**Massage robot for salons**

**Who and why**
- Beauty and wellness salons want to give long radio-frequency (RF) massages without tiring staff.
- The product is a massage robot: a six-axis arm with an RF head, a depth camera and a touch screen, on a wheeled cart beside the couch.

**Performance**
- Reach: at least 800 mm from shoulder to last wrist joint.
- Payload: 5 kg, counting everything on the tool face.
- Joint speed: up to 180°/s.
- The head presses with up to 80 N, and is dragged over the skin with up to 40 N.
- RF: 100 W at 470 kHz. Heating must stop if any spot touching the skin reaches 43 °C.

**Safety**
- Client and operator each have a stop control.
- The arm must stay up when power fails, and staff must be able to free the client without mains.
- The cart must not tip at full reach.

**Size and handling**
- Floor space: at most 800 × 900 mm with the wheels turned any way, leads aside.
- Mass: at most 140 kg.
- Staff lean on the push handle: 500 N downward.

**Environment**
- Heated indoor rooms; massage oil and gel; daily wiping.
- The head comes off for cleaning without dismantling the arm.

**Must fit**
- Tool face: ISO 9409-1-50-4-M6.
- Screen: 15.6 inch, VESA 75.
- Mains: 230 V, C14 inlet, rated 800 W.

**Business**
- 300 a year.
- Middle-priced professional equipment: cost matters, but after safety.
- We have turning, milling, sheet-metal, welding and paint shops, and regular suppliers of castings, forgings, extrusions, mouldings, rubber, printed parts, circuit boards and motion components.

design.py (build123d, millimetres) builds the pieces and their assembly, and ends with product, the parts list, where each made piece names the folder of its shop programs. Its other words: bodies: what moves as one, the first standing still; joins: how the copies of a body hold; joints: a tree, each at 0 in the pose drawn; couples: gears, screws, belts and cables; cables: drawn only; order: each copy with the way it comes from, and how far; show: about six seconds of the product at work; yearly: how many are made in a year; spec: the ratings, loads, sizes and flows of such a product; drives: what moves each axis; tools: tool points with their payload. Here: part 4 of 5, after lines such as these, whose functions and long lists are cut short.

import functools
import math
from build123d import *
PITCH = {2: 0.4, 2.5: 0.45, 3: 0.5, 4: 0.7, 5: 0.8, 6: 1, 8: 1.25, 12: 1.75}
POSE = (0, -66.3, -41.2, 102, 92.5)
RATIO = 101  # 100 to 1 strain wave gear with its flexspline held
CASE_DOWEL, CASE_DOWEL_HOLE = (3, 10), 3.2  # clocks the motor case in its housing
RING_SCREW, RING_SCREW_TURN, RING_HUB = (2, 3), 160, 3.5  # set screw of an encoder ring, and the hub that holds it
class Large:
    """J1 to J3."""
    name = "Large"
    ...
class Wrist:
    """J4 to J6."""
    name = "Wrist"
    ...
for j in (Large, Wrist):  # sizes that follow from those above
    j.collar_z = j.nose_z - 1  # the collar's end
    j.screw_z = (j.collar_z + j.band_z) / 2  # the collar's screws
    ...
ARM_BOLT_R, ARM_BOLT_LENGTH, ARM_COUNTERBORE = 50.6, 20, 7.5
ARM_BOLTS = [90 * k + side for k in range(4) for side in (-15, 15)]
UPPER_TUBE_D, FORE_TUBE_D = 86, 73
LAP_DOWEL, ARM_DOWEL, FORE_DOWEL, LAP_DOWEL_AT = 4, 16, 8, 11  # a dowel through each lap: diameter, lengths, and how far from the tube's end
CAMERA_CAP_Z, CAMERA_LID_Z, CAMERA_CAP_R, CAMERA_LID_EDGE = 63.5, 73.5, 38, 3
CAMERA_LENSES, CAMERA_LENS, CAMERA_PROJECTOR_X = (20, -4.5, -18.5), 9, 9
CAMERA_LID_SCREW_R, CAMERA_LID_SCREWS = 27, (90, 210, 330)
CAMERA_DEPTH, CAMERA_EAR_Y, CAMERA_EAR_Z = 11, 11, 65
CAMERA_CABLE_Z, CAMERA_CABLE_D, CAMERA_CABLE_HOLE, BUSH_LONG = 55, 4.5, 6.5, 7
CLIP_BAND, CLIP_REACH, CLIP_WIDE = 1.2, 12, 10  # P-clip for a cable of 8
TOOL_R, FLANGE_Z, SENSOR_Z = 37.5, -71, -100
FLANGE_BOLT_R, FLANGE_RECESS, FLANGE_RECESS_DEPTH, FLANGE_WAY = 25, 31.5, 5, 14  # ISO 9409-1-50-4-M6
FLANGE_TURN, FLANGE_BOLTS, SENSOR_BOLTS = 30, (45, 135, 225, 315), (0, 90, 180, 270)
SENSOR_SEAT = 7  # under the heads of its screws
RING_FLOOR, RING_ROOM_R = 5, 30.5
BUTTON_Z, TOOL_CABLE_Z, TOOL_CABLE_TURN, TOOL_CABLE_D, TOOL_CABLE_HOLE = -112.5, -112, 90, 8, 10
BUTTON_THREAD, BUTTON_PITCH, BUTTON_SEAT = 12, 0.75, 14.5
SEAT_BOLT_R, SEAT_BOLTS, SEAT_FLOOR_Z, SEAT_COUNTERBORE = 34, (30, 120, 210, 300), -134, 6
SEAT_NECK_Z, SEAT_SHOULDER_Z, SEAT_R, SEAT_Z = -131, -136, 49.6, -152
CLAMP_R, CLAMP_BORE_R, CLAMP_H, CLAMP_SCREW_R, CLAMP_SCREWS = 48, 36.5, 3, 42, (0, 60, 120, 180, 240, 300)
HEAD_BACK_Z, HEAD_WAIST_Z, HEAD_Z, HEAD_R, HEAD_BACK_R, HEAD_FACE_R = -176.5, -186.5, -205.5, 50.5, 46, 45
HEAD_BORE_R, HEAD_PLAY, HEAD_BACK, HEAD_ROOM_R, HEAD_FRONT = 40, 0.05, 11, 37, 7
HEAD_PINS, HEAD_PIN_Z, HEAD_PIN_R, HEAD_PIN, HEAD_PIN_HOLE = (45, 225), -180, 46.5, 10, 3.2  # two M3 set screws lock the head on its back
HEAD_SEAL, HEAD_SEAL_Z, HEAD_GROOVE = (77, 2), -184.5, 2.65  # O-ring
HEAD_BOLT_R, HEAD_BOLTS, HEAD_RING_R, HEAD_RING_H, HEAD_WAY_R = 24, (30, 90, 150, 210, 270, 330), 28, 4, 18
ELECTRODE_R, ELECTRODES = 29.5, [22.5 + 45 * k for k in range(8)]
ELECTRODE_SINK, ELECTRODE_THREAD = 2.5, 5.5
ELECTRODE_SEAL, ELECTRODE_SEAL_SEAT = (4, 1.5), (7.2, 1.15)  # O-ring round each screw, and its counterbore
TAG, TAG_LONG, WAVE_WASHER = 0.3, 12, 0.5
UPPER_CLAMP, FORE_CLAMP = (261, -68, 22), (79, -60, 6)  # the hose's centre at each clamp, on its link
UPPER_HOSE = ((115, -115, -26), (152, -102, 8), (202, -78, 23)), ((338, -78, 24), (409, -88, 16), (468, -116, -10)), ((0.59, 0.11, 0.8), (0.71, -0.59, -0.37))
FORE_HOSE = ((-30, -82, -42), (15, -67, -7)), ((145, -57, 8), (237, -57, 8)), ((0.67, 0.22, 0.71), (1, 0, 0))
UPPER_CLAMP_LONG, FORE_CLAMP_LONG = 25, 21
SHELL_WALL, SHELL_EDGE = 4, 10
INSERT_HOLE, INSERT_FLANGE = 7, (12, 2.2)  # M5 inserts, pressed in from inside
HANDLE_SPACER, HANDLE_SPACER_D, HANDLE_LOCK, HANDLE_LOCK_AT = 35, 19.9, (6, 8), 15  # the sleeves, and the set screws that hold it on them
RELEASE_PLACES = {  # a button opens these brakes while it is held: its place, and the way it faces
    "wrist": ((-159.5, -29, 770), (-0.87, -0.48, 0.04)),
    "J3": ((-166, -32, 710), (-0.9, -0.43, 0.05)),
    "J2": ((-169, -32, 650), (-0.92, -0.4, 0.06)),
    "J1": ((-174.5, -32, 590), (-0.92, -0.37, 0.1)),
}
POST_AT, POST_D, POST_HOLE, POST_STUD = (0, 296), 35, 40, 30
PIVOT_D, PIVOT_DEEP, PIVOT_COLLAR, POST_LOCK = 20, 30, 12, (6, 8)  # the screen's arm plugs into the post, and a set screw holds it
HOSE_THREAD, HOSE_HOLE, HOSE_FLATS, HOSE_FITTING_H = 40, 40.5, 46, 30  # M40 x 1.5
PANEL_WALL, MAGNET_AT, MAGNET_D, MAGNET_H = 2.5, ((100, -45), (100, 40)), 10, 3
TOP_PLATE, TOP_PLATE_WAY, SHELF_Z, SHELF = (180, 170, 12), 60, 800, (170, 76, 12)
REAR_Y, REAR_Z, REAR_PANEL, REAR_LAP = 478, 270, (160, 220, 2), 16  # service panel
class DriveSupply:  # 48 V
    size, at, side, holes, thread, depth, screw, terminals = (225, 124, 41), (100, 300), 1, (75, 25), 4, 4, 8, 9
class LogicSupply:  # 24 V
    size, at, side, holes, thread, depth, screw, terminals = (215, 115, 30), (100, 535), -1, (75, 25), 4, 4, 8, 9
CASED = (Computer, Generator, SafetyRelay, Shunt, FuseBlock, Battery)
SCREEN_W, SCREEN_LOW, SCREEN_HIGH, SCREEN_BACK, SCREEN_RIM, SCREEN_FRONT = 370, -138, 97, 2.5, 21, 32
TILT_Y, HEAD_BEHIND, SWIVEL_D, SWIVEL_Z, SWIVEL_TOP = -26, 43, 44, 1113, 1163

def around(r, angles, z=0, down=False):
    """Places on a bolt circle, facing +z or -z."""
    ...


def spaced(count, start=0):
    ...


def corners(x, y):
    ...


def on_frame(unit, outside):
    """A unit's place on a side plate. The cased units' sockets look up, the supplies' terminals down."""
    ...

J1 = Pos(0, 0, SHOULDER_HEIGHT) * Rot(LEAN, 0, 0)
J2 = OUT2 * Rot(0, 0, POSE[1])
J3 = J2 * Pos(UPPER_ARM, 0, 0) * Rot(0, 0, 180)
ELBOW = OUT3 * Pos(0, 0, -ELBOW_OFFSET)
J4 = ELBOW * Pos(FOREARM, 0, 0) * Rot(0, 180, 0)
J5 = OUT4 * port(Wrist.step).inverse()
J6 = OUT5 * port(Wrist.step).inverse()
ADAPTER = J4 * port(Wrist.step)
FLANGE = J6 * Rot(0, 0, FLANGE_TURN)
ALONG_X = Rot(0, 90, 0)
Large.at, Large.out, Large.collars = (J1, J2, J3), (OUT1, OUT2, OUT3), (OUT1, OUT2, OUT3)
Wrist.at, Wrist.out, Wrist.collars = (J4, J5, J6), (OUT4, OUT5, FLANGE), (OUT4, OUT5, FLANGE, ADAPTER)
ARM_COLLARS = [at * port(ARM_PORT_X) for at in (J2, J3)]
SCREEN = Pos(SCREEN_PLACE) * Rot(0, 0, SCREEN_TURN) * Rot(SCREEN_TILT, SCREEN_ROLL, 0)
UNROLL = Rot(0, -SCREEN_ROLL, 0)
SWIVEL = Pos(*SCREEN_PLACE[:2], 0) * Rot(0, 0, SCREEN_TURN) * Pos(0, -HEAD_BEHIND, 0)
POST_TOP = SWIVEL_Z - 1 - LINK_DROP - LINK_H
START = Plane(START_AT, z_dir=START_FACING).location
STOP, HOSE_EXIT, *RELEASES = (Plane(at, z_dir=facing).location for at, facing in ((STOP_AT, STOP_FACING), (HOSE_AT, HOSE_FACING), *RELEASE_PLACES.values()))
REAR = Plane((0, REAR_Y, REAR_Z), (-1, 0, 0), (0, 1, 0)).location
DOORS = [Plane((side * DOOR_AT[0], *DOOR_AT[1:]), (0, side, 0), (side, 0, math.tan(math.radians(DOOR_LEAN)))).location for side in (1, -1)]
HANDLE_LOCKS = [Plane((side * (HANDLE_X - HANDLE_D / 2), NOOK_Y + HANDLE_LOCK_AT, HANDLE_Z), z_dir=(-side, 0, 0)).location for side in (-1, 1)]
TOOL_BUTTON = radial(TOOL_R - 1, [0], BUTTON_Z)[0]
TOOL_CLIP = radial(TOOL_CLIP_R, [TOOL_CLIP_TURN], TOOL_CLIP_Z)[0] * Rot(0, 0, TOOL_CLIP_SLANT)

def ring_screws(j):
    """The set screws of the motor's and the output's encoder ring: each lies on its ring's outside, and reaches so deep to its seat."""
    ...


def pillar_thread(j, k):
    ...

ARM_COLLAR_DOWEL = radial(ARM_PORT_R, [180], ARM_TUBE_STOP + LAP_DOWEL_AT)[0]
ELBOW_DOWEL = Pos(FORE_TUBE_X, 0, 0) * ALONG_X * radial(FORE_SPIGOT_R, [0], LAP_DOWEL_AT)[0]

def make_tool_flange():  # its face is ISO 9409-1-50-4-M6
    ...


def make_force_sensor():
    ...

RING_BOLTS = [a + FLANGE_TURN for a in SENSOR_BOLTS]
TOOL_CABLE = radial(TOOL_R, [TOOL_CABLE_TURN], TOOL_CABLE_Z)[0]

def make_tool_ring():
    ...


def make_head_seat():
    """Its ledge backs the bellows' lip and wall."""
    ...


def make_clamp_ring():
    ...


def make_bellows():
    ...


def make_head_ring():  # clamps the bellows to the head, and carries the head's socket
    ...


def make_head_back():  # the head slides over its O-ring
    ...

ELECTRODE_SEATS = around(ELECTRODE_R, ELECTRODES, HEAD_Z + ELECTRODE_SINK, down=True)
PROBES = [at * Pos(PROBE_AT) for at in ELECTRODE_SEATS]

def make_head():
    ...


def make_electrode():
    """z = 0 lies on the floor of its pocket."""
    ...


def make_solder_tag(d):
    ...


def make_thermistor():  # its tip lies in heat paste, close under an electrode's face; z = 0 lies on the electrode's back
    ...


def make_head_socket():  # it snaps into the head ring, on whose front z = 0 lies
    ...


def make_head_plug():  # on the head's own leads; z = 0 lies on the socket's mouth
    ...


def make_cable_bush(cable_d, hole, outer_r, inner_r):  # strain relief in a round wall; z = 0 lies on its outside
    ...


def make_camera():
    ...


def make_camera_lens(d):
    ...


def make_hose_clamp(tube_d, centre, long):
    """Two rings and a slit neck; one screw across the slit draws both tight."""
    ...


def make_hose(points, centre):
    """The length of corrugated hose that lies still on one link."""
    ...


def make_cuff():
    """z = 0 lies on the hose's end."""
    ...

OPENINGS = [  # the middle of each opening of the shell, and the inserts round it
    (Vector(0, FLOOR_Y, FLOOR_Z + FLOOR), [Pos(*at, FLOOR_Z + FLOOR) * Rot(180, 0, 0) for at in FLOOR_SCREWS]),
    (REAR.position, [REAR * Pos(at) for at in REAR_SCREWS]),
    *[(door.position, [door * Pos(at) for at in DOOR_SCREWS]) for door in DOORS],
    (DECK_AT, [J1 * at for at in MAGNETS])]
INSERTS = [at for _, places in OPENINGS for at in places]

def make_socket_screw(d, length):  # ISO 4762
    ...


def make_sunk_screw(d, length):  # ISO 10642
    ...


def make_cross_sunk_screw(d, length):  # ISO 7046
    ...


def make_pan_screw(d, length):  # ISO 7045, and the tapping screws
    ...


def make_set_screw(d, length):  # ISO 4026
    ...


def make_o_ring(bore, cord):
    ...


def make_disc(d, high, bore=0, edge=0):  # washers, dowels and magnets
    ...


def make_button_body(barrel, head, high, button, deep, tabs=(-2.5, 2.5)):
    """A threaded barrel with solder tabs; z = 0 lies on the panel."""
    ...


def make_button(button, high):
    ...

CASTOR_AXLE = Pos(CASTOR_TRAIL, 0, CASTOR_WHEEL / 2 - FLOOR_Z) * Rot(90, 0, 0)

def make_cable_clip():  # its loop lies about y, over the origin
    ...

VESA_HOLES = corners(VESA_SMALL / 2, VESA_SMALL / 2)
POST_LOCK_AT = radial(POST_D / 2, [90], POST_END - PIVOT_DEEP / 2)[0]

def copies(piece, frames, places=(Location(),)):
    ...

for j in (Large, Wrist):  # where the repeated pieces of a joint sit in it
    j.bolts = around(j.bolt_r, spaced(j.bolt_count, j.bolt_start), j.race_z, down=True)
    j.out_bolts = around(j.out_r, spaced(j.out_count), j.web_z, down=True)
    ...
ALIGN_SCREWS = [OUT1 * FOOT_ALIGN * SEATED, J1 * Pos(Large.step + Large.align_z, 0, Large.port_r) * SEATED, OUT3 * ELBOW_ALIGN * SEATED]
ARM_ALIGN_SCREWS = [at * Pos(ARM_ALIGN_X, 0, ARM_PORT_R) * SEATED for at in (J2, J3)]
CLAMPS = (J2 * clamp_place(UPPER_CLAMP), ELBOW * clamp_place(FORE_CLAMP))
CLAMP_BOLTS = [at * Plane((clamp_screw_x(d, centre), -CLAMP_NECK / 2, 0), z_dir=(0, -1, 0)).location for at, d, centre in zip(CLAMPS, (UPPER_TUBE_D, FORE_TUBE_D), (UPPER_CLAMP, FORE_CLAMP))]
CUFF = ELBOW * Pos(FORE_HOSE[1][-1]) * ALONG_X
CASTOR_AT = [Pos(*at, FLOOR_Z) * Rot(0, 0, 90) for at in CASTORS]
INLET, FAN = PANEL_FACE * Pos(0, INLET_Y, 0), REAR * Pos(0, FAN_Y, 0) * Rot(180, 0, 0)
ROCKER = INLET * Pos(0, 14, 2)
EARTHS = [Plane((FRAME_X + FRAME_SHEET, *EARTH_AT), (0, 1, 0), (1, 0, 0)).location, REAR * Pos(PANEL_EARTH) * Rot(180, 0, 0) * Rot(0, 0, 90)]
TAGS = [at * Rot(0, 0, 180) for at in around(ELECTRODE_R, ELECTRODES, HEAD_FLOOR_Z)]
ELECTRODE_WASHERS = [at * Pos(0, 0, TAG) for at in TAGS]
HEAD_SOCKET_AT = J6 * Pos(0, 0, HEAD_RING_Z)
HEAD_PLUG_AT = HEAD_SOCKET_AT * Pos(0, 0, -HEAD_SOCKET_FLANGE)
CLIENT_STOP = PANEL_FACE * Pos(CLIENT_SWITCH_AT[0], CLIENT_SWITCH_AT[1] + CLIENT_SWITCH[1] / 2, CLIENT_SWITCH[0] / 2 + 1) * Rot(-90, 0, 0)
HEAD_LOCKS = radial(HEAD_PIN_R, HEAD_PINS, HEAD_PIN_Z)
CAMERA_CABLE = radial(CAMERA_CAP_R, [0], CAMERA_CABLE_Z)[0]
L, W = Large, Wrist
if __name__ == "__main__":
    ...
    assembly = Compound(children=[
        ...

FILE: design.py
        *copies(make_sunk_screw(2.5, 16), [J5], around(CAMERA_LID_SCREW_R, CAMERA_LID_SCREWS, CAMERA_LID_Z)),  # Camera lid screw
        J5 * make_camera(),  # Camera-1
        *copies(make_camera_lens(CAMERA_LENS), [J5], [Pos(x, 0, CAMERA_LID_Z - 1.8) for x in CAMERA_LENSES]),  # Camera lens
        *copies(make_pan_screw(2.2, 6.5), [J5], around(CAMERA_EAR_Y, (90, 270), CAMERA_EAR_Z - 1.5, down=True)),  # Camera screw
        J5 * CAMERA_CABLE * make_cable_bush(CAMERA_CABLE_D, CAMERA_CABLE_HOLE, CAMERA_CAP_R, CAMERA_CAP_R - W.cap_wall),  # Camera cable bush-1
        J5 * TOOL_CLIP * make_cable_clip(),  # Tool cable clip-1
        J5 * TOOL_CLIP * Pos(-CLIP_REACH, 0, 2 * CLIP_BAND) * make_pan_screw(3.9, 9.5),  # Tool cable clip screw-1
        # the tool
        FLANGE * make_tool_flange(),  # Tool flange-1
        FLANGE * make_force_sensor(),  # Force sensor-1
        *copies(make_socket_screw(6, 16), [FLANGE], around(FLANGE_BOLT_R, FLANGE_BOLTS, FLANGE_Z - SENSOR_SEAT, down=True)),  # Sensor screw
        J6 * make_tool_ring(),  # Tool ring-1
        *copies(make_socket_screw(6, 12), [J6], around(FLANGE_BOLT_R, RING_BOLTS, SENSOR_Z - RING_FLOOR, down=True)),  # Tool ring screw
        J6 * TOOL_BUTTON * make_button_body(BUTTON_THREAD, 14, 1.5, 9, 18),  # Teach button-1
        J6 * TOOL_BUTTON * make_button(9, 1.5),  # Teach button cap-1
        J6 * TOOL_CABLE * make_cable_bush(TOOL_CABLE_D, TOOL_CABLE_HOLE, TOOL_R, RING_ROOM_R),  # Tool cable bush-1
        J6 * make_head_seat(),  # Head seat-1
        *copies(make_socket_screw(3, 20), [J6], around(SEAT_BOLT_R, SEAT_BOLTS, SEAT_FLOOR_Z, down=True)),  # Head seat screw
        J6 * make_bellows(),  # Bellows-1
        J6 * make_clamp_ring(),  # Clamp ring-1
        *copies(make_cross_sunk_screw(2, 10), [J6], around(CLAMP_SCREW_R, CLAMP_SCREWS, SEAT_Z, down=True)),  # Clamp ring screw
        J6 * make_head_ring(),  # Head ring-1
        HEAD_SOCKET_AT * make_head_socket(),  # Head socket-1
        HEAD_PLUG_AT * make_head_plug(),  # Head plug-1
        J6 * make_head_back(),  # Head back-1
        *copies(make_socket_screw(3, 16), [J6], around(HEAD_BOLT_R, HEAD_BOLTS, HEAD_BACK_Z - HEAD_BACK, down=True)),  # Head back screw
        J6 * Pos(0, 0, HEAD_SEAL_Z) * make_o_ring(*HEAD_SEAL),  # Head seal-1
        J6 * make_head(),  # Head-1
        *copies(make_set_screw(3, HEAD_PIN), [J6], HEAD_LOCKS),  # Head set screw
        *copies(make_o_ring(*ELECTRODE_SEAL), [J6], around(ELECTRODE_R, ELECTRODES, HEAD_Z + ELECTRODE_SINK + ELECTRODE_SEAL_SEAT[1] / 2)),  # Electrode seal
        *copies(make_electrode(), [J6], ELECTRODE_SEATS),  # Electrode
        *copies(make_solder_tag(3), [J6], TAGS),  # Electrode tag
        *copies(make_disc(7, WAVE_WASHER, 3.2), [J6], ELECTRODE_WASHERS),  # Electrode washer
        *copies(make_pan_screw(3, 10), [J6], [at * Pos(0, 0, WAVE_WASHER) for at in ELECTRODE_WASHERS]),  # Electrode screw
        *copies(make_thermistor(), [J6], PROBES),  # Thermistor
        # the hose
        CLAMPS[0] * make_hose_clamp(UPPER_TUBE_D, UPPER_CLAMP, UPPER_CLAMP_LONG),  # Upper hose clamp-1
        CLAMPS[1] * make_hose_clamp(FORE_TUBE_D, FORE_CLAMP, FORE_CLAMP_LONG),  # Forearm hose clamp-1
        *copies(make_pan_screw(2.9, 13), CLAMP_BOLTS),  # Hose clamp screw
        J2 * make_hose(UPPER_HOSE, UPPER_CLAMP),  # Upper hose-1
        ELBOW * make_hose(FORE_HOSE, FORE_CLAMP),  # Forearm hose-1
        CUFF * make_cuff(),  # Hose cuff-1
    ])


# ================================================================ product
def xyz(v):
    return [round(c, 4) for c in v]


def point(at, *p):
    return xyz((at * Pos(p)).position)


def way(at, *d):
    """A direction of a frame; +z if none is given."""
    return xyz((at * Pos(d or (0, 0, 1))).position - at.position)


def named(name, count, first=1):
    return [f"{name}-{k}" for k in range(first, first + count)]


def made(folder, material, finish, **more):
    return {"folder": folder, "material": material, "finish": finish, **more}


def bought(name, material, finish, grams, threads=()):
    return {"bought": name, "material": material, "finish": finish, "grams": grams, **({"threads": list(threads)} if threads else {})}


def thread(at, d, depth, male=False, pitch=None):
    """A thread that runs down from a place."""
    return {"male": male, "d": d, "pitch": pitch or PITCH[d], "from": point(at, 0, 0, 0), "to": point(at, 0, 0, -depth)}


def screw(standard, d, length):
    return {"bought": f"{standard} {'M' * (standard != 'TAPPING')}{d}x{length}"}


CREAM, BLUE, PURPLE, WHITE, GREY = "#ebe1cc", "#9fbdca", "#48334f", "#f2eee6", "#8f8a80"
ALUMINIUM, CAST, STEEL = "aluminium 6061-T6", "aluminium A356", "mild steel S235"
Large.grams = dict(flexspline=155, race=420, spline=440, cam=150, stator=161, windings=113, rotor=112, bearing=25, tube_bearing=4, brake=250, disc=50, seal=7, motor_ring=38, output_ring=45, reader=26, pillar=0.3)
Wrist.grams = dict(flexspline=55, race=125, spline=125, cam=30, stator=40, windings=45, rotor=32, bearing=5.5, tube_bearing=2, brake=105, disc=22, seal=2, motor_ring=14, output_ring=18, reader=10, pillar=0.16)
Large.reducer = "strain wave reducer, hat type, high torque size 25, 100 to 1, 87 N m, with sealed crossed roller bearing, 110 across"
Wrist.reducer = "strain wave reducer, hat type, high torque size 14, 100 to 1, 10 N m, with sealed crossed roller bearing, 70 across"
Large.motor = "frameless servo motor 70 x 18, bore 40, 48 V 400 W, 1.25 N m, 3.5 peak, Hall sensors and thermistor"
Wrist.motor = "frameless servo motor 50 x 8, bore 26, 48 V 80 W, 0.25 N m, 0.7 peak, Hall sensors and thermistor"
Large.brake = "thin spring-applied brake 2 N m, 24 V 10 W, bore 29, 66 x 18"
Wrist.brake = "thin spring-applied brake 0.4 N m, 24 V 5 W, bore 19, 48 x 14"


def joint_pieces(j):
    g, size = j.grams, j.name.lower()
    motor_lock, output_lock = ([thread(at, RING_SCREW[0], deep - 0.1)] for at, deep in ring_screws(j))
    ball, small = ("ball bearing {}-2RS, {} x {} x {}".format(name, *sizes) for name, sizes in ((j.bearing_name, j.bearing), (j.tube_bearing_name, j.tube_bearing)))
    pieces = {
        "flexspline": bought(j.reducer, "alloy steel", "grey steel", g["flexspline"]),
        "roller race": bought(j.reducer, "bearing steel", "bright steel", g["race"]),
        "circular spline": bought(j.reducer, "bearing steel", "bright steel", g["spline"], [thread(at, j.bolt_d, j.out_screw - 2) for at in around(j.out_r, spaced(j.out_count), j.out_z, down=True)]),
        "wave generator": bought(j.reducer, "alloy steel", "blackened steel", g["cam"]),
        "reducer screw": screw("ISO4762", j.bolt_d, j.bolt_length),
        "output flange": made(f"{size}_output_flange", ALUMINIUM, "aluminium"),
        "output screw": screw("ISO4762", j.bolt_d, j.out_screw),
        "front flange": made(f"{size}_front_flange", ALUMINIUM, "aluminium"),
        "lip seal": bought(f"rotary shaft seal {2 * j.track_r:g} x {2 * j.seal_r} x {j.seal_h}, nbr", "rubber NBR", "black rubber", g["seal"]),
        "output seal": {"bought": "ORING {}x{}".format(*j.out_seal), "material": "rubber NBR"},
        "front seal": {"bought": "ORING {}x{}".format(*j.hat_seal), "material": "rubber NBR"},
        "motor case": made(f"{size}_motor_case", ALUMINIUM, "aluminium"),
        "case dowel": {"bought": "ISO2338 {}x{}".format(*CASE_DOWEL)},
        "stator": bought(j.motor, "laminated silicon steel", "steel", g["stator"]),
        "windings": bought(j.motor, "copper, potted", "copper", g["windings"]),
        "lead grommet": bought(f"grommet sleeve for a hole of {j.lead_hole}, silicone", "silicone", "black rubber", 0.03),
        "rotor": bought(j.motor, "steel ring with neodymium magnets", "nickel", g["rotor"]),
        "shaft": made(f"{size}_shaft", "alloy steel 42CrMo4", "blackened steel"),
        "bearing outer ring": bought(ball, "bearing steel", "ground steel", 0.6 * g["bearing"]),
        "bearing inner ring": bought(ball, "bearing steel", "ground steel", 0.4 * g["bearing"]),
        "brake": bought(j.brake, "steel", "zinc steel", g["brake"]),
        "brake disc": bought(j.brake, "steel with friction lining", "blackened steel", g["disc"]),
        "brake screw": screw("ISO4762", j.brake_bolt, j.brake_screw),
        "wire tube": made(f"{size}_wire_tube", ALUMINIUM, "aluminium"),
        "tube bearing outer ring": bought(small, "bearing steel", "ground steel", 0.6 * g["tube_bearing"]),
        "tube bearing inner ring": bought(small, "bearing steel", "ground steel", 0.4 * g["tube_bearing"]),
        "motor encoder ring": bought(f"magnetic encoder ring {2 * j.ring_r}, bore {2 * j.end_r:g}, 17 bit, for a set screw", "stainless steel with a magnet track", "dark grey steel", g["motor_ring"], motor_lock),
        "output encoder ring": bought(f"magnetic encoder ring {2 * j.ring_r}, bore {2 * j.tube_seat_r:g}, absolute 19 bit, for a set screw", "stainless steel with a magnet track", "dark grey steel", g["output_ring"], output_lock),
        "ring screw": screw("ISO4026", *RING_SCREW),
        "encoder reader": bought(f"encoder read board for two rings of {2 * j.ring_r}, 3.3 V 0.3 W", "FR4", "green plastic", g["reader"]),
        "drive board": made(f"{size}_drive_board", "FR4", "green plastic"),
        "gasket": made(f"{size}_gasket", "foam", "black foam"),
        "cap": made(f"{size}_cap", "ABS", f"{BLUE} plastic"),
        "cap screw": {**screw("ISO7045", j.pillar_d, j.cap_screw), "finish": "stainless steel"},
        "slide ring": made(f"{size}_slide_ring", "acetal (POM)", f"{WHITE} plastic"),
        "collar screw": screw("ISO10642", 3, j.collar_screw),
        "band": made(f"{size}_band", "rubber NBR", "#5a5957 rubber"),
    }
    for k, name in enumerate(("lower", "middle", "upper")):
        long = j.pillars[k]
        pieces[f"{name} pillar"] = bought(f"male-female round standoff M{j.pillar_d} x {long} + {j.stud}, {j.post_d} across, slotted, brass", "brass", "brass", round(g["pillar"] * long, 1),
                                          [thread(Location(), j.pillar_d, j.stud, male=True), thread(Pos(0, 0, long), j.pillar_d, pillar_thread(j, k))])
    return {f"{j.name} {name}": entry for name, entry in pieces.items()}


CASTOR = "braked swivel castor 75 x 25 with M12 stem, 60 kg"
START_BUTTON, TEACH_BUTTON = "panel push button 19 mm, momentary, white, 2 A", "panel push button 12 mm, momentary, raised, 2 A"
RELEASE_BUTTON = "panel push button 19 mm, momentary, one changeover contact, yellow, 2 A"
CLIENT_BUTTON = "hand-held stop switch, 2 NC, 24 V 1 A, with a magnet in its back and a coiled lead of 3 m"
HOSE_FITTING, CABLE_GLAND = "straight fitting for corrugated hose 35, M40 x 1.5, sealed", "cable gland M12 x 1.5 for a cable of 3 to 6.5"
CABLE_CLIP = "nylon P-clip for a cable of 8, M4"
STOP_BUTTON = "emergency stop switch 22 mm, mushroom 40, twist release, 2 NC"
MAINS_INLET, COOLING_FAN = "IEC appliance inlet with two-pole switch and fuse T 6.3 A, C14, snap-in, 2 mm", "axial fan 80 x 80 x 25, 24 V, 64 m3/h"
SCREEN_ARM, TOUCH_SCREEN = "monitor arm with three friction pivots, VESA 75 and 100, 8 kg", "touch screen 15.6 inch, 24 V 15 W, VESA 75"
CAMERA, HOSE = "stereo depth camera module 50 x 12, USB, 5 V 2 W", "corrugated hose 35, highly flexible polyamide, least moving bend radius 80"


def supply_threads(unit):
    return [thread(Pos(at) * Rot(180, 0, 0), unit.thread, unit.depth) for at in corners(*unit.holes)]


PIECES = {
    "Base plate": made("base_plate", STEEL, "dark grey paint"),
    "Side plate": made("side_plate", STEEL, "dark grey paint"),
    "Web plate": made("web_plate", STEEL, "dark grey paint"),
    "Top plate": made("top_plate", STEEL, "dark grey paint"),
    "Shelf": made("shelf", STEEL, "dark grey paint"),
    "Handle bar": made("handle_bar", STEEL, "dark grey paint"),
    "Window trim": bought("edge grommet strip for 5 mm plate", "rubber EPDM", "black rubber", 14),
    "Castor head": bought(CASTOR, "zinc steel", "zinc steel", 69, [thread(Pos(0, 0, 25), 12, 25, male=True)]),
    "Castor fork": bought(CASTOR, "zinc steel", "zinc steel", 156),
    "Castor wheel": bought(CASTOR, "rubber", "grey", 101),
    "Drive supply": bought("cased switching power supply, medical grade, with covered terminals, overload and heat cut-outs, 48 V 600 W, 12.5 A, 225 x 124 x 41", "aluminium", "aluminium", 980, supply_threads(DriveSupply)),
    "Drive supply screw": screw("ISO4762", 4, DriveSupply.screw),
    "Logic supply": bought("cased switching power supply, medical grade, with covered terminals, overload and heat cut-outs, 24 V 200 W, 8.8 A, 215 x 115 x 30", "aluminium", "aluminium", 660, supply_threads(LogicSupply)),
    "Logic supply screw": screw("ISO4762", 4, LogicSupply.screw),
    "Computer": bought("fanless control computer with terminated CAN port and safety inputs and outputs, 24 V 60 W, 260 x 220 x 55", "aluminium", "dark grey paint", 2800),
    "RF generator": bought("RF generator 470 kHz, 100 W, 48 V, with floating output and, from each of its eight thermistor inputs, a cut-out on a broken lead or at a temperature that can be set up to 43 C, 200 x 220 x 70", "aluminium", "aluminium", 2600),
    "Safety relay": bought("two-channel safety relay unit with watchdog input, 24 V 3 W, with two contactors 48 V 25 A in series and two contacts 24 V 6 A in series", "PC", "yellow plastic", 520),
    "Shunt regulator": bought("shunt regulator with braking resistor for 48 V, clamps at 53 V, 500 W peak, 110 x 70 x 35", "aluminium", "aluminium", 330),
    "Fuse block": bought("covered DC fuse block: 10 A and 4 A at 48 V; 4, 3, 1, 1 and 0.5 A at 24 V", "PC", "grey plastic", 280),
    "Release battery": bought("buffer battery module 24 V 1.2 Ah, lead gel, with charger and fuse 2 A, 110 x 90 x 55", "aluminium", "dark grey paint", 1300),
    "Unit screw": screw("ISO4762", 4, 6),
    "Earth tag": bought("tinned solder lug M4", "brass, tinned", "tinned", 0.15),
    "Earth lock washer": bought("serrated lock washer DIN 6798 A 4.3", "spring steel", "zinc steel", 0.14),
    "Earth screw": screw("ISO4762", 4, 6),
    "Vent screen": made("vent_screen", "galvanised steel DX51D", "zinc steel"),
    "Vent screen screw": screw("ISO7045", 4, 8),
    "Mains clip": bought(CABLE_CLIP, "PA6", "white plastic", 0.8),
    "Mains clip screw": screw("ISO7045", 4, 8),
    "Shell": made("shell", "PP V0", f"{CREAM} plastic"),

    "Shell insert": bought("knurled flanged insert M5 for plastics, hole 7", "brass", "brass", 2.3, [thread(Pos(0, 0, -0.2), 5, SHELL_WALL + INSERT_FLANGE[1] - 0.2)]),
    "Shell screw": screw("ISO4762", 5, 30),
    "Handle": made("handle", "aluminium 6063-T6", f"{WHITE} paint"),
    "Handle spacer": bought("steel spacer M8, 20 h11 x 35", "zinc steel", "zinc steel", 70),
    "Handle screw": screw("ISO4762", 8, 45),
    "Handle set screw": screw("ISO4026", *HANDLE_LOCK),
    "Start button": bought(START_BUTTON, "PC", f"{WHITE} plastic", 9, [thread(Location(), 19, 12, True, 1)]),
    "Start button cap": bought(START_BUTTON, "PC", f"{WHITE} plastic", 1),
    "Start button nut": bought(START_BUTTON, "nickel brass", "nickel", 3, [thread(Pos(0, 0, -SHELL_WALL), 19, 3, pitch=1)]),
    "Stop button": bought(STOP_BUTTON, "pa6", "yellow plastic", 14, [thread(Location(), 22, 13, True, 1.5)]),
    "Stop button head": bought(STOP_BUTTON, "pa6", "red plastic", 14),
    "Stop button nut": bought(STOP_BUTTON, "pa6", "grey plastic", 4, [thread(Pos(0, 0, -SHELL_WALL), 22, 6, pitch=1.5)]),
    "Stop button contacts": bought(STOP_BUTTON, "pa6", "grey plastic", 28),
    "Release button": bought(RELEASE_BUTTON, "PC", f"{WHITE} plastic", 9, [thread(Location(), 19, 12, True, 1)]),
    "Release button cap": bought(RELEASE_BUTTON, "PC", "yellow plastic", 1),
    "Release button nut": bought(RELEASE_BUTTON, "nickel brass", "nickel", 3, [thread(Pos(0, 0, -SHELL_WALL), 19, 3, pitch=1)]),
    "Hose fitting": bought(HOSE_FITTING, "PA6", f"{GREY} plastic", 30, [thread(Location(), HOSE_THREAD, 12, True, 1.5)]),
    "Hose fitting nut": bought("lock nut M40 x 1.5 for a cable gland", "PA6", f"{GREY} plastic", 4, [thread(Pos(0, 0, -SHELL_WALL), HOSE_THREAD, 6, pitch=1.5)]),
    "Post sleeve": bought("sealing sleeve 35 x 40", "rubber EPDM", "grey rubber", 15),
    "Lead sleeve": bought("slit grommet sleeve 12 x 22", "rubber EPDM", "grey rubber", 15),
    "Door": made("door", "ABS V0", f"{CREAM} plastic"),
    "Door screw": screw("ISO7045", 5, 10),
    "Rear panel": made("rear_panel", "steel DC01", f"{CREAM} paint"),
    "Rear panel screw": screw("ISO7045", 5, 10),
    "Mains inlet": bought(MAINS_INLET, "pa6", "black plastic", 27),
    "Mains rocker": bought(MAINS_INLET, "pc", "red plastic", 1.5),
    "Fan frame": bought(COOLING_FAN, "pbt, glass-filled", "black plastic", 43.5),
    "Fan rotor": bought(COOLING_FAN, "pbt, glass-filled", "dark grey plastic", 30),
    "Fan screw": screw("ISO7045", 4, 12),
    "Fan nut": {"bought": "ISO10511 M4"},
    "Client gland": bought(CABLE_GLAND, "PA6", "grey plastic", 4, [thread(Location(), 12, 8, True, 1.5)]),
    "Client gland nut": bought("lock nut M12 x 1.5 for a cable gland", "PA6", "grey plastic", 1, [thread(Pos(0, 0, -REAR_PANEL[2]), 12, 5, pitch=1.5)]),
    "Client switch": bought(CLIENT_BUTTON, "ABS", "yellow plastic", 45),
    "Client switch cap": bought(CLIENT_BUTTON, "ABS", "red plastic", 1),
    "Right panel": made("right_panel", "PA12", f"{PURPLE} paint"),
    "Left panel": made("left_panel", "PA12", f"{PURPLE} paint"),
    "Panel magnet": {"bought": f"MAGNET {MAGNET_D}x{MAGNET_H}"},
    "Striker screw": {**screw("ISO7045", 5, 8), "finish": "zinc steel"},
    "Screen post": bought("pole 35 for a monitor arm, with M12 stud", "steel", f"{WHITE} paint", 480,
                          [thread(Pos(0, 0, SHELF_Z + SHELF[2]), 12, POST_STUD, male=True), thread(POST_LOCK_AT, POST_LOCK[0], (POST_D - PIVOT_D) / 2)]),
    "Screen post nut": {"bought": "ISO7040 M12"},
    "Screen pivot": bought(SCREEN_ARM, "steel", f"{WHITE} paint", 220),
    "Screen set screw": screw("ISO4026", *POST_LOCK),
    "Screen link": bought(SCREEN_ARM, "aluminium", f"{WHITE} paint", 520),
    "Screen link cover": bought(SCREEN_ARM, "ABS", "black plastic", 40),
    "Screen swivel": bought(SCREEN_ARM, "aluminium", f"{WHITE} paint", 210),
    "Screen plate": bought(SCREEN_ARM, "steel", "black paint", 230),
    "Screen": bought(TOUCH_SCREEN, "ABS", f"{WHITE} plastic", 1500, [thread(Pos(x, SCREEN_BACK, z) * Rot(90, 0, 0), 4, 8) for x, z in VESA_HOLES]),
    "Screen tape": bought(TOUCH_SCREEN, "foam", "black foam", 3),
    "Screen glass": bought(TOUCH_SCREEN, "glass", "black glass", 260),
    "Screen plug": bought("moulded plug of a screen lead", "PVC", "black plastic", 6),
    "Screen screw": screw("ISO7045", 4, 8),
    "Foot": made("foot", ALUMINIUM, "dark grey anodised aluminium"),
    "Foot dowel": {"bought": "ISO2338 8x20"},
    "Foot washer": {"bought": "ISO7089 M8"},
    "Foot screw": screw("ISO4762", 8, 25),
    "Base housing": made("base_housing", CAST, f"{CREAM} paint"),
    "Arm housing": made("arm_housing", CAST, f"{CREAM} paint"),
    "Wrist housing": made("wrist_housing", CAST, f"{CREAM} paint"),
    "Arm collar": made("arm_collar", ALUMINIUM, f"{CREAM} paint"),
    "Arm collar screw": screw("ISO4762", 4, ARM_BOLT_LENGTH),
    "Upper arm tube": made("upper_arm_tube", ALUMINIUM, f"{CREAM} paint"),
    "Upper arm dowel": {"bought": f"ISO2338 {LAP_DOWEL}x{ARM_DOWEL}"},
    "Forearm dowel": {"bought": f"ISO2338 {LAP_DOWEL}x{FORE_DOWEL}"},
    "Elbow": made("elbow", CAST, f"{CREAM} paint"),
    "Forearm tube": made("forearm_tube", ALUMINIUM, f"{CREAM} paint"),
    "Wrist adapter": made("wrist_adapter", ALUMINIUM, f"{CREAM} paint"),
    "Alignment screw": {**screw("ISO7380", 3, 12), "finish": "stainless steel"},
    "Arm alignment screw": {**screw("ISO7380", 3, 16), "finish": "stainless steel"},
    **joint_pieces(Large),
    **joint_pieces(Wrist),
    "Camera cap": made("camera_cap", "PA12", f"{BLUE} paint"),
    "Camera lid": made("camera_lid", "PA12", f"{BLUE} paint"),
    "Camera lid screw": bought("countersunk thread-forming screw for plastics, 2.5 x 16, hexagon socket", "stainless steel 304", "stainless steel", 0.6, [thread(Pos(0, 0, -2), 2.5, 14, True, -1.1)]),
    "Camera": bought(CAMERA, "aluminium", "#a79a94 paint", 14),
    "Camera lens": bought(CAMERA, "glass", "black glass", 0.2),
    "Camera screw": screw("TAPPING", 2.2, 6.5),
    "Camera cable bush": bought("moulded-on strain relief for a cable of 4.5, hole 6.5", "TPE", "black rubber", 0.3),
    "Tool cable clip": bought(CABLE_CLIP, "PA6", "white plastic", 0.8),
    "Tool cable clip screw": screw("TAPPING", 3.9, 9.5),
    "Tool flange": made("tool_flange", ALUMINIUM, "anodised aluminium"),
    "Force sensor": bought("six-axis force sensor 75 x 29, 400 N, 48 V 2 W, terminated CAN, ISO 9409-1-50-4-M6", "aluminium", "anodised aluminium", 280, [thread(at, 6, 9) for at in around(FLANGE_BOLT_R, SENSOR_BOLTS, SENSOR_Z, down=True)]),
    "Sensor screw": screw("ISO4762", 6, 16),
    "Tool ring": made("tool_ring", ALUMINIUM, "anodised aluminium", threads=[thread(TOOL_BUTTON, BUTTON_THREAD, 6, pitch=BUTTON_PITCH)]),
    "Tool ring screw": screw("ISO4762", 6, 12),
    "Teach button": bought(TEACH_BUTTON, "stainless steel 304", "stainless steel", 5, [thread(Location(), BUTTON_THREAD, 12, True, BUTTON_PITCH)]),
    "Teach button cap": bought(TEACH_BUTTON, "stainless steel 304", "stainless steel", 0.8),
    "Tool cable bush": bought("moulded-on strain relief for a cable of 8, hole 10", "TPE", "black rubber", 0.8),
    "Head seat": made("head_seat", ALUMINIUM, "anodised aluminium"),
    "Head seat screw": screw("ISO4762", 3, 20),
    "Bellows": made("bellows", "TPU", "#e2d98f rubber"),
    "Clamp ring": made("clamp_ring", ALUMINIUM, "anodised aluminium"),
    "Clamp ring screw": bought("countersunk screw with cross recess, ISO 7046, M2 x 10", "stainless steel 304", "stainless steel", 0.25, [thread(Pos(0, 0, -1.2), 2, 8.8, male=True)]),
    "Head ring": made("head_ring", "aluminium 5052-H32", "aluminium"),
    "Head socket": bought("snap-in panel connector, keyed, 12 poles, 250 V 5 A", "PA6", "black plastic", 3),
    "Head plug": bought("latching cable plug, keyed, 12 poles, 250 V 5 A", "PA6", "black plastic", 2),
    "Head back": made("head_back", "acetal (POM)", f"{WHITE} plastic"),
    "Head back screw": screw("ISO4762", 3, 16),
    "Head": made("head", "acetal (POM)", f"{WHITE} plastic"),
    "Head seal": {"bought": "ORING {}x{}".format(*HEAD_SEAL), "material": "rubber NBR"},
    "Head set screw": {**screw("ISO4026", 3, HEAD_PIN), "finish": "stainless steel"},
    "Electrode seal": {"bought": "ORING {}x{}".format(*ELECTRODE_SEAL), "material": "rubber NBR"},
    "Electrode": made("electrode", "stainless steel 316", "polished stainless steel"),
    "Electrode tag": bought("tinned solder lug M3", "brass, tinned", "tinned", 0.1),
    "Electrode washer": {"bought": "DIN137 M3"},  # a spring washer, drawn pressed flat
    "Electrode screw": screw("ISO7045", 3, 10),
    "Thermistor": bought("insulated probe thermistor 10 kOhm, 2.5 x 14", "stainless steel 316", "stainless steel", 0.3),
    "Upper hose clamp": made("upper_hose_clamp", "PA12", f"{CREAM} paint"),
    "Forearm hose clamp": made("forearm_hose_clamp", "PA12", f"{CREAM} paint"),
    "Hose clamp screw": screw("TAPPING", 2.9, 13),
    # The hose is one length. Where it lies still it is two pieces, and where it bends it is among the cables
    "Upper hose": {**bought(HOSE + ", upper length", "PA6", f"{GREY} plastic", 60), "flexible": True},
    "Forearm hose": {**bought(HOSE + ", forearm length", "PA6", f"{GREY} plastic", 43), "flexible": True},
    "Hose cuff": bought("end cuff for corrugated hose 35", "TPE", f"{WHITE} plastic", 10),
}

BODIES = {name: [] for name in ("cart", "shoulder", "upper arm", "forearm", "wrist 1", "wrist 2", "hand")}
JOINS, JOINTS, COUPLES, DRIVES, ORDER = [], [], [], [], []


def put(names, at, *towards, travel=30):
    """A step of the assembly: the copies come from that way of a frame."""
    return {"put": [names] if isinstance(names, str) else names, "from": way(at, *towards), "travel": travel}


def each(names, frame, places, travel=20):
    """One step for each screw, along its own axis."""
    return [put(name, frame * at, travel=travel) for name, at in zip(names, places)]


def hinge(name, on, moves, at, **more):
    return {"name": name, "type": "hinge", "on": on, "moves": moves, "at": xyz(at.position), "axis": way(at), **more}


class Axis6:
    """One of the six joints: the copies in it, the bodies that it links, and its range from the pose."""

    def __init__(self, number, housing, outer, inner, limits):
        self.name, self.housing, self.body, self.output, self.range = f"J{number}", housing, outer, inner, limits
        self.j, self.k = (Large, number) if number <= 3 else (Wrist, number - 3)
        self.at, self.out = self.j.at[self.k - 1], self.j.out[self.k - 1]
        self.inverted = number <= 2  # its output is held and its housing turns

    def one(self, name):
        return f"{self.j.name} {name}-{self.k}"

    def all(self, name, count):
        return named(f"{self.j.name} {name}", count, (self.k - 1) * count + 1)


# The controller keeps the joints to these ranges for the sake of the outside cables; the bare joints turn +-360 degrees.
# J2 is counted from in line with J1, J3 from straight, the others from the pose. Within them it also keeps the arm off the cart, the screen and itself.
AXES = (Axis6(1, "Base housing-1", "shoulder", "cart", [-170, 170]),
        Axis6(2, "Arm housing-1", "upper arm", "shoulder", [-170 - POSE[1], 170 - POSE[1]]),
        Axis6(3, "Arm housing-2", "upper arm", "forearm", [-340 - POSE[2], -20 - POSE[2]]),
        Axis6(4, "Wrist housing-1", "forearm", "wrist 1", [-170, 170]),
        Axis6(5, "Wrist housing-2", "wrist 1", "wrist 2", [-170, 170]),
        Axis6(6, "Wrist housing-3", "wrist 2", "hand", [-170, 170]))

for a in AXES:
    j, one, rotor = a.j, a.one, f"{a.name} rotor"
    outer, inner = a.all("bearing outer ring", 2), a.all("bearing inner ring", 2)
    motor_lock, output_lock = a.all("ring screw", 2)
    pillars = [a.all(f"{name} pillar", 4) for name in ("lower", "middle", "upper")]
    bolts, out_bolts, brake_bolts = a.all("reducer screw", j.bolt_count), a.all("output screw", j.out_count), a.all("brake screw", 3)
    BODIES[a.body] += [a.housing, *map(one, ("flexspline", "roller race", "front flange", "lip seal", "front seal", "motor case", "case dowel", "stator", "windings", "lead grommet", "brake", "encoder reader", "drive board", "gasket")),
                       *outer, *bolts, *brake_bolts, *sum(pillars, []), *a.all("cap screw", 4)]
    BODIES[a.output] += [*map(one, ("circular spline", "output flange", "output seal", "wire tube", "tube bearing inner ring", "output encoder ring", "slide ring", "band")), output_lock, *out_bolts, *a.all("collar screw", 10)]
    BODIES[rotor] = [*map(one, ("shaft", "rotor", "wave generator", "brake disc", "motor encoder ring", "tube bearing outer ring")), motor_lock, *inner]
    # The glue is retaining compound. The screws of the arm and the castors' stems go in with medium threadlocker, which isn't listed
    JOINS += [[one("stator"), one("motor case"), "glue"], [outer[0], one("front flange"), "glue"], [outer[1], one("motor case"), "glue"],
              *[[one(name), one("shaft"), "glue"] for name in ("rotor", "wave generator", "tube bearing outer ring")],
              [one("output flange"), one("wire tube"), "glue"], [one("case dowel"), one("motor case"), "press"],
              *[[name, one("shaft"), "press"] for name in inner], [one("tube bearing inner ring"), one("wire tube"), "press"],
              [one("lip seal"), one("front flange"), "press"], [one("lead grommet"), one("motor case"), "press"]]
    JOINTS += [hinge(a.name, *((a.output, a.body) if a.inverted else (a.body, a.output)), a.at, range=a.range), hinge(rotor, a.body, rotor, a.at)]
    COUPLES.append({"follows": rotor, "drive": a.name, "ratio": -RATIO if a.inverted else RATIO, "between": [one("wave generator"), one("flexspline" if a.inverted else "circular spline")], "unit": True})
    DRIVES.append({"joint": a.name, "by": [one("stator"), one("rotor")], "rated": j.rated, "peak": j.peak, "speed": 180, "brake": True})
    top, front = (a.at, 0, 0, 1), (a.at, 0, 0, -1)
    ORDER += [
        # Both bearings are pressed onto the bare shaft by a sleeve on the inner ring. Their outer rings slide into case and flange, and the lip seal goes in last.
        {"group": f"{a.name} shaft", "steps": [{"put": [one("shaft")]}, put(one("rotor"), *top, travel=70), put([outer[0], inner[0]], *front, travel=50), put([outer[1], inner[1]], *top, travel=50)]},
        {"group": f"{a.name} motor", "steps": [{"put": [one("motor case")]}, put(one("case dowel"), *top), put(one("lead grommet"), a.at, -1, 0, 0), put([one("stator"), one("windings")], *front, travel=50),
                                               put(f"@{a.name} shaft", *front, travel=80), put(one("front flange"), *front, travel=50), put(one("lip seal"), *front, travel=40)]},
        {"group": f"{a.name} output", "steps": [{"put": [one("output flange")]}, put(one("wire tube"), *top), put(one("output seal"), *top, travel=130)]},
        {"group": a.name, "steps": [
            {"put": [a.housing]}, put(f"@{a.name} motor", *front, travel=120), put(one("front seal"), *front, travel=50),
            put([*map(one, ("flexspline", "roller race", "circular spline", "wave generator"))], *front, travel=50), put(bolts, *front, travel=60),
            put([one("brake"), one("brake disc")], *top, travel=50), put(brake_bolts, *top, travel=60), put(one("motor encoder ring"), *top), put(motor_lock, a.at * j.ring_locks[0]),
            put(f"@{a.name} output", *front, travel=130), put(out_bolts, *front), put([one("tube bearing outer ring"), one("tube bearing inner ring")], *top),
            put(pillars[0], *top, travel=80), put(one("encoder reader"), *top), put(one("output encoder ring"), *top), put(output_lock, a.at * j.ring_locks[1]),
            put(pillars[1], *top), put(one("drive board"), *top), put(pillars[2], *top), put(one("slide ring"), *front)]}]


def collar_steps(a):
    """Ten screws, and the band stretched over them."""
    return [*each(a.all("collar screw", 10), a.out, a.j.collar_bolts), {"put": [a.one("band")], "in_place": "opened"}]


def collar_screw_steps(k):
    """The upper arm's screws come in from the side and go along the tube."""
    places = around(ARM_BOLT_R, ARM_BOLTS)
    return [{"put": [name], "path": [way(ARM_COLLARS[k], 0, 0, 42), way(ARM_COLLARS[k] * at, 25, 0, 0)]} for name, at in zip(named("Arm collar screw", 8, 8 * k + 1), places)]


def insert_steps():
    """Each insert is reached through the opening beside it."""
    middles = [middle for middle, places in OPENINGS for _ in places]
    return [{"put": [name], "path": [way(at, 0, 0, -8), xyz((middle - at.position) / 2), way(at, 0, 0, 30)]} for name, at, middle in zip(named("Shell insert", len(INSERTS)), INSERTS, middles)]


def cap_steps(a, cap):
    return [put(a.one("gasket"), a.at, travel=60), put(cap, a.at, travel=60), put(a.all("cap screw", 4), a.at)]


BODIES["shoulder"] += ["Large cap-1", "Alignment screw-2"]
BODIES["upper arm"] += ["Large cap-2", "Large cap-3", *named("Arm collar", 2), *named("Arm collar screw", 16), *named("Arm alignment screw", 2), "Upper arm tube-1", *named("Upper arm dowel", 2), "Upper hose clamp-1", "Hose clamp screw-1", "Upper hose-1"]
BODIES["forearm"] += ["Elbow-1", "Alignment screw-3", "Forearm tube-1", *named("Forearm dowel", 2), "Wrist adapter-1", *named("Wrist collar screw", 10, 31), "Wrist band-4", "Wrist cap-1", "Forearm hose clamp-1", "Hose clamp screw-2", "Forearm hose-1", "Hose cuff-1"]
BODIES["wrist 1"] += ["Camera cap-1", "Camera lid-1", *named("Camera lid screw", 3), "Camera-1", *named("Camera lens", 3), *named("Camera screw", 2), "Camera cable bush-1", "Tool cable clip-1", "Tool cable clip screw-1"]
BODIES["wrist 2"] += ["Wrist cap-2"]
BODIES["hand"] += ["Tool flange-1", "Force sensor-1", *named("Sensor screw", 4), "Tool ring-1", *named("Tool ring screw", 4), "Teach button-1", "Head seat-1", *named("Head seat screw", 4), "Bellows-1", "Clamp ring-1",
                   *named("Clamp ring screw", 6), "Head ring-1", "Head back-1", *named("Head back screw", 6), "Head-1", *named("Electrode", 8), *named("Electrode tag", 8), *named("Electrode screw", 8), *named("Thermistor", 8),
                   "Head socket-1", "Head plug-1", "Tool cable bush-1", "Head seal-1", *named("Head set screw", 2), *named("Electrode seal", 8), *named("Electrode washer", 8)]
BODIES |= {"screen link": ["Screen link-1", "Screen link cover-1"], "screen swivel": ["Screen swivel-1"],
           "screen": ["Screen plate-1", "Screen-1", "Screen tape-1", "Screen glass-1", *named("Screen plug", 3), *named("Screen screw", 4)],
           "start button": ["Start button cap-1"], "stop button": ["Stop button head-1"], "teach button": ["Teach button cap-1"], "rocker": ["Mains rocker-1"], "fan": ["Fan rotor-1"],
           "client button": ["Client switch cap-1"], **{f"{name} release button": [f"Release button cap-{k}"] for k, name in enumerate(RELEASE_PLACES, 1)}}
# The screen's pivots are given as far as its leads and the arm leave room; the bought arm turns further
JOINTS += [hinge("screen swing", "cart", "screen link", Pos(*POST_AT, POST_TOP), range=[-60, 15], holds_by=["Screen link-1", "Screen pivot-1"]),
           hinge("screen turn", "screen link", "screen swivel", SWIVEL * Pos(0, 0, SWIVEL_Z), range=[-45, 45], holds_by=["Screen swivel-1", "Screen link-1"]),
           hinge("screen tilt", "screen swivel", "screen", SCREEN * UNROLL * Pos(0, TILT_Y, 0) * ALONG_X, range=[-30, 0], holds_by=["Screen plate-1", "Screen swivel-1"]),
           hinge("mains switch", "cart", "rocker", ROCKER * Rot(-90, 0, 0), range=[0, 18]), hinge("fan", "cart", "fan", FAN)]
for name, on, at, travel in (("start button", "cart", START, 1.5), ("stop button", "cart", STOP, 5), ("teach button", "hand", J6 * TOOL_BUTTON, 1.5),
                             ("client button", "cart", CLIENT_STOP, 1.5), *[(f"{name} release button", "cart", at, 1.5) for name, at in zip(RELEASE_PLACES, RELEASES)]):
    JOINTS.append({"name": name, "type": "slide", "on": on, "moves": name, "at": xyz(at.position), "axis": way(at, 0, 0, -1), "range": [0, travel]})
for k, at in enumerate(CASTOR_AT, 1):
    BODIES |= {f"fork {k}": [f"Castor fork-{k}"], f"wheel {k}": [f"Castor wheel-{k}"]}
    JOINTS += [hinge(f"castor {k}", "cart", f"fork {k}", at), hinge(f"wheel {k}", f"fork {k}", f"wheel {k}", at * CASTOR_AXLE)]

JOINS += [
    # MAG fillet welds
    *[[plate, other, "weld"] for plate in named("Side plate", 2) for other in ("Base plate-1", "Web plate-1", "Top plate-1", "Shelf-1", "Handle bar-1")],
    *[[trim, plate, "press"] for trim, plate in zip(named("Window trim", 2), named("Side plate", 2))],
    *[[dowel, "Top plate-1", "press"] for dowel in named("Foot dowel", 2)],
    *[[insert, "Shell-1", "press"] for insert in named("Shell insert", len(INSERTS))],
    ["Mains inlet-1", "Rear panel-1", "snap"], ["Client switch-1", "Rear panel-1", "magnet"],
    ["Post sleeve-1", "Shell-1", "press"], ["Lead sleeve-1", "Shell-1", "press"],
    *[[f"Panel magnet-{k}", "Right panel-1" if k <= 2 else "Left panel-1", "glue"] for k in range(1, 5)],
    *[[f"Panel magnet-{k}", f"Striker screw-{k}", "magnet"] for k in range(1, 5)],
    *[[plug, "Screen-1", "press"] for plug in named("Screen plug", 3)],  # the sockets' contact springs hold them
    # epoxy in the tubes' laps
    *[[name, "Upper arm tube-1", "glue"] for name in named("Arm collar", 2)], ["Elbow-1", "Forearm tube-1", "glue"], ["Wrist adapter-1", "Forearm tube-1", "glue"],
    *[[dowel, seat, "press"] for dowel, seat in zip(named("Upper arm dowel", 2) + named("Forearm dowel", 2), (*named("Arm collar", 2), "Elbow-1", "Wrist adapter-1"))],
    # the bands are stretched on
    *[[band, seat, "press"] for band, seat in zip(named("Large band", 3) + named("Wrist band", 4), ("Foot-1", "Base housing-1", "Elbow-1", "Wrist housing-2", "Wrist housing-3", "Tool flange-1", "Wrist housing-1"))],
    ["Upper hose clamp-1", "Upper arm tube-1", "clamp"], ["Upper hose clamp-1", "Upper hose-1", "clamp"],
    ["Forearm hose clamp-1", "Forearm tube-1", "clamp"], ["Forearm hose clamp-1", "Forearm hose-1", "clamp"], ["Hose cuff-1", "Forearm hose-1", "press"],
    ["Tool cable bush-1", "Tool ring-1", "press"], ["Camera cable bush-1", "Camera cap-1", "press"],
    ["Head socket-1", "Head ring-1", "snap"], ["Head plug-1", "Head socket-1", "snap"], *[[probe, "Head-1", "press"] for probe in named("Thermistor", 8)],
]

HERE, A1, A2, A3, A4, A5, A6 = Location(), *AXES
ORDER += [
    {"group": "cover", "steps": [
        {"put": ["Shell-1"]}, *insert_steps(),
        put(["Start button-1", "Start button cap-1"], START), put("Start button nut-1", START, 0, 0, -1), put(["Stop button-1", "Stop button head-1"], STOP), put("Stop button nut-1", STOP, 0, 0, -1),
        put("Stop button contacts-1", STOP, 0, 0, -1, travel=10),
        *[step for k, at in enumerate(RELEASES, 1) for step in (put([f"Release button-{k}", f"Release button cap-{k}"], at), put(f"Release button nut-{k}", at, 0, 0, -1))],
        put("Hose fitting-1", HOSE_EXIT), put("Hose fitting nut-1", HOSE_EXIT, 0, 0, -1), put(named("Striker screw", 4), J1)]},
    {"group": "rear panel", "steps": [
        {"put": ["Rear panel-1"]}, put(["Mains inlet-1", "Mains rocker-1"], REAR, travel=40), put(["Fan frame-1", "Fan rotor-1"], FAN), put(named("Fan screw", 5), REAR), put("Earth lock washer-2", FAN), put("Earth tag-2", FAN),
        *[{"put": [nut], "path": [way(FAN, 0, 0, 7), way(FAN, math.copysign(20, x), -math.copysign(20, y), 0)]} for nut, (x, y) in zip(named("Fan nut", 4), corners(1, 1))], put("Fan nut-5", FAN),
        put("Client gland-1", REAR), put("Client gland nut-1", FAN)]},
    {"group": "upper arm", "steps": [{"put": ["Arm collar-1"]}, put("Upper arm tube-1", ARM_COLLARS[0], travel=40), put("Upper hose clamp-1", ARM_COLLARS[0], travel=110), put("Arm collar-2", ARM_COLLARS[0], travel=40),
                                     put(named("Upper arm dowel", 2), ARM_COLLARS[0] * ARM_COLLAR_DOWEL)]},
    {"group": "forearm", "steps": [{"put": ["Elbow-1"]}, put("Forearm tube-1", ELBOW, 1, 0, 0), put("Forearm dowel-1", ELBOW * ELBOW_DOWEL), put("Forearm hose clamp-1", ELBOW, 1, 0, 0, travel=270),
                                   put("Wrist adapter-1", ELBOW, 1, 0, 0), put("Forearm dowel-2", ELBOW * ELBOW_DOWEL)]},
    {"group": "camera", "steps": [{"put": ["Camera lid-1"]}, put(["Camera-1", *named("Camera lens", 3)], J5, 0, 0, -1), put(named("Camera screw", 2), J5, 0, 0, -1)]},
    {"group": "bellows", "steps": [{"put": ["Bellows-1"]}, put("Clamp ring-1", J6, 0, 0, -1), put("Head ring-1", J6), put("Head back-1", J6, 0, 0, -1), put(named("Head back screw", 6), J6, 0, 0, -1),
                                   put("Head socket-1", J6, 0, 0, -1, travel=40), {"put": ["Head seal-1"], "in_place": "opened"}]},
    {"group": "head", "steps": [{"put": ["Head-1"]}, put(named("Electrode seal", 8), J6, 0, 0, -1), put(named("Electrode", 8), J6, 0, 0, -1), put(named("Electrode tag", 8), J6),
                                put(named("Electrode washer", 8), J6), put(named("Electrode screw", 8), J6, travel=40), put(named("Thermistor", 8), J6, travel=40)]},
    *[{"group": f"{side} panel", "steps": [{"put": [f"{side} panel-1"]}, put(named("Panel magnet", 2, first), J1, 0, 0, -1)]} for side, first in (("Right", 1), ("Left", 3))],
    # the frame and what it carries
    {"put": ["Base plate-1"]}, put(named("Side plate", 2), HERE), put("Web plate-1", HERE, 0, -1, 0, travel=100), put("Top plate-1", J1), put("Handle bar-1", HERE, 0, 1, 0), put("Shelf-1", HERE),
    put(named("Foot dowel", 2), J1), *[{"put": [trim], "in_place": "wound"} for trim in named("Window trim", 2)],
    *[put([f"Castor {part}-{k}" for part in ("head", "fork", "wheel")], HERE, 0, 0, -1) for k in range(1, 5)],
    put("Drive supply-1", HERE, 0, 1, 0, travel=300), put(named("Drive supply screw", 4), on_frame(DriveSupply, True)),
    put("Logic supply-1", HERE, 0, 1, 0, travel=300), put(named("Logic supply screw", 4), on_frame(LogicSupply, True)),
    *[step for k, (name, unit) in enumerate(zip(("Computer-1", "RF generator-1", "Safety relay-1", "Shunt regulator-1", "Fuse block-1", "Release battery-1"), CASED))
      for step in (put(name, on_frame(unit, True)), put(named("Unit screw", 4, 4 * k + 1), on_frame(unit, True)))],
    put("Earth lock washer-1", EARTHS[0]), put("Earth tag-1", EARTHS[0]), put("Earth screw-1", EARTHS[0]),
    put(named("Vent screen", 2), HERE), put(named("Vent screen screw", 4), HERE), put(named("Mains clip", 2), HERE), put(named("Mains clip screw", 2), HERE),
    put("Screen post-1", HERE, travel=40), {"put": ["Screen post nut-1"], "path": [[0, 0, -70], [0, 80, 0]]},
    # the shell comes down over the post, and the handle goes on from outside
    put("@cover", HERE, travel=940), put(named("Shell screw", 8), HERE, 0, 0, -1), put("Post sleeve-1", HERE, travel=140), put("Lead sleeve-1", HERE, travel=60),
    put(named("Handle spacer", 2), HERE, 0, 1, 0), put(named("Handle screw", 2), HERE, 0, 1, 0, travel=60), put("Handle-1", HERE, 0, 1, 0, travel=120), *each(named("Handle set screw", 2), HERE, HANDLE_LOCKS),
    # the arm, from the foot outward
    put("Foot-1", J1, travel=40), put(named("Foot washer", 4), J1), put(named("Foot screw", 4), J1, travel=50),
    put("@J1", J1), put("Alignment screw-1", ALIGN_SCREWS[0], travel=15), *collar_steps(A1),
    put("@J2", J2), put("Alignment screw-2", ALIGN_SCREWS[1]), *collar_steps(A2),
    *[{"put": [f"@{side} panel"], "path": [way(J1, 0, 0, 4), way(J1, x, 0, 0)]} for side, x in (("Right", 250), ("Left", -120))],
    put("@upper arm", ARM_COLLARS[0]), put("Arm alignment screw-1", ARM_ALIGN_SCREWS[0]), *collar_screw_steps(0),
    put("@J3", ARM_COLLARS[0]), put("Arm alignment screw-2", ARM_ALIGN_SCREWS[1]), *collar_screw_steps(1),
    put("@forearm", J3, 0, 0, -1), put("Alignment screw-3", ALIGN_SCREWS[2]), *collar_steps(A3),
    put("@J4", ELBOW, 1, 0, 0), *each(named("Wrist collar screw", 10, 31), ADAPTER, Wrist.collar_bolts), {"put": ["Wrist band-4"], "in_place": "opened"},
    put("@J5", J4, 0, 0, -1), *collar_steps(A4), put("@J6", J5, 0, 0, -1), *collar_steps(A5), put("Tool flange-1", J6, 0, 0, -1), *collar_steps(A6),
    # caps, once the leads are plugged in
    *[step for a, cap in zip(AXES, ("Large cap-1", "Large cap-2", "Large cap-3", "Wrist cap-1", "Camera cap-1", "Wrist cap-2")) for step in cap_steps(a, cap)],
    {"put": ["Camera cable bush-1"], "in_place": "threaded"}, put("@camera", J5), put(named("Camera lid screw", 3), J5),
    # the tool
    put("Force sensor-1", J6, 0, 0, -1), put(named("Sensor screw", 4), J6, 0, 0, -1, travel=45), put("Tool ring-1", J6, 0, 0, -1), put(named("Tool ring screw", 4), J6, 0, 0, -1),
    put(["Teach button-1", "Teach button cap-1"], J6 * TOOL_BUTTON), {"put": ["Tool cable bush-1"], "in_place": "threaded"}, put("Head seat-1", J6, 0, 0, -1), put(named("Head seat screw", 4), J6, 0, 0, -1, travel=45),
    # Socket and plug are connected while the bellows, and then the head, are held off on their service loops, which are coiled in as each goes on.
    put("@bellows", J6, 0, 0, -1), put(named("Clamp ring screw", 6), J6, 0, 0, -1, travel=40), put("Head plug-1", J6, 0, 0, -1), put("@head", J6, 0, 0, -1), *each(named("Head set screw", 2), J6, HEAD_LOCKS),
    # hose and screen
    {"put": ["Upper hose-1"], "in_place": "threaded"}, {"put": ["Forearm hose-1"], "in_place": "threaded"}, put("Hose cuff-1", CUFF),
    *[put(name, at) for name, at in zip(named("Hose clamp screw", 2), CLAMP_BOLTS)], put("Tool cable clip-1", J5 * TOOL_CLIP, travel=15), put("Tool cable clip screw-1", J5 * TOOL_CLIP, travel=15),
    put(["Screen pivot-1", "Screen link-1", "Screen link cover-1", "Screen swivel-1", "Screen plate-1"], HERE, travel=50), put("Screen set screw-1", POST_LOCK_AT),
    put(["Screen-1", "Screen tape-1", "Screen glass-1"], SCREEN, 0, 1, 0), put(named("Screen screw", 4), SCREEN, 0, -1, 0, travel=10), put(named("Screen plug", 3), SCREEN, 0, 0, -1, travel=70),
    # the cart is closed once it is wired
    put("@rear panel", REAR, travel=40), put(named("Rear panel screw", 6), REAR), put(["Client switch-1", "Client switch cap-1"], REAR),
    *[step for k, door in enumerate(DOORS) for step in (put(f"Door-{k + 1}", door, travel=40), put(named("Door screw", 6, 6 * k + 1), door, travel=40))],
]

# Mains: 230 V enters by the fused and switched inlet and feeds both supplies, in a sleeve that is clipped to the base plate; earth wires go to the frame and the rear panel.
# The arm, the handle and the screen's post are earthed by their screws, on bare spots of the frame.
# Rail 48 V, 12.5 A, from the drive supply through the safety relay's two contactors to the fuse block: 10 A to the six drive boards in a chain, the force sensor and the shunt regulator, 4 A to the RF generator.
# It runs in single cores of 0.75 mm2, each on a pin of its own: two a pole up to J3, one a pole beyond (6.3 A with all three wrists at their rating).
# The controller holds the six motors to 280 W together while the head heats, and to 450 W while it doesn't, so that the mains give no more than 800 W.
# Rail 24 V, 8.8 A, from the logic supply to the fuse block: computer 4 A, safety relay and stop line 3 A, screen 1 A, release battery 1 A, fan 0.5 A. Both rails have one minus.
# Rail 5 V, 0.4 A, from the computer's USB: the camera.
# The stop line, 24 V 1.9 A, leaves two contacts of the safety relay and alone feeds the six brake coils and the six boards' gate drivers. What the motors give back to the 48 V rail can't hold it up.
# The stop button, the client's hand switch (two contacts each) and the computer (its trip on too much force, and its watchdog pulse) each open the relay:
# the stop line falls, so the bridges go off and the brakes close whatever the boards' programs do; 48 V is cut, so the RF ends; and the computer is told. The start button resets it.
# Four release lines, 24 V, come from the battery through four hold-to-run buttons, with or without mains: one for the brakes of J4 to J6 (0.63 A), and one each for J3, J2 and J1 (0.42 A).
# The buttons' changeover contacts are chained, so only one line is live at a time, and the brake closes as its button is let go.
# The plug that comes to a joint has that joint's line on the pin FREE, and those of the joints beyond on the pins PASS, which its board only hands on.
# On J1 to J3 the line also shorts the motor, so a released joint sinks no faster than 5 degrees a second; 130 N at the head lift the arm off the client.
# Each drive board drives its motor (three single wires: 8.3 A and 14 A peak in 0.75 mm2 at J1 to J3, 3.6 A and 6 A peak in 0.35 mm2 at J4 to J6) and switches its brake.
# It reads the Hall sensors and the winding's thermistor by a lead, and the encoder reader by a header that stands in the reader's socket. J6's board reads the teach button too.
# The computer commands the boards and reads the force sensor over the CAN pair; the two of them are the bus's ends, and hold its terminators.
# The tool cable carries the two RF poles and the eight thermistors (nine cores) from the head's socket to the generator; it and the camera's cable run in the hose.
# The stop line and the wrist's release line are drawn as one pair, and so is CAN; the release lines of J1 to J3 are one lead of 3 x 0.14 mm2.
RED, BLACK, YELLOW, EARTH, SIGNAL = "red plastic", "black rubber", "yellow plastic", "#7fae2a plastic", "#d8d8d8 plastic"

X, Y, Z = (1, 0, 0), (0, 1, 0), (0, 0, 1)
NX, NY, NZ = (-1, 0, 0), (0, -1, 0), (0, 0, -1)


def via(body, at, p, d):
    return [body, point(at, *p), way(at, *d)]


def back(run):
    return [[body, p, [-c for c in d]] for body, p, d in reversed(run)]


def loose(before, spots, after):
    """A free run through (body, point) between two fixed points; each heads from its neighbour to the next."""
    points = [Vector(before[1]), *[Vector(p) for _, p in spots], Vector(after[1])]
    heads = [((b - a).normalized() + (c - b).normalized()).normalized() for a, b, c in zip(points, points[1:], points[2:])]
    return [before, *[[body, xyz(Vector(p)), xyz(d)] for (body, p), d in zip(spots, heads)], after]
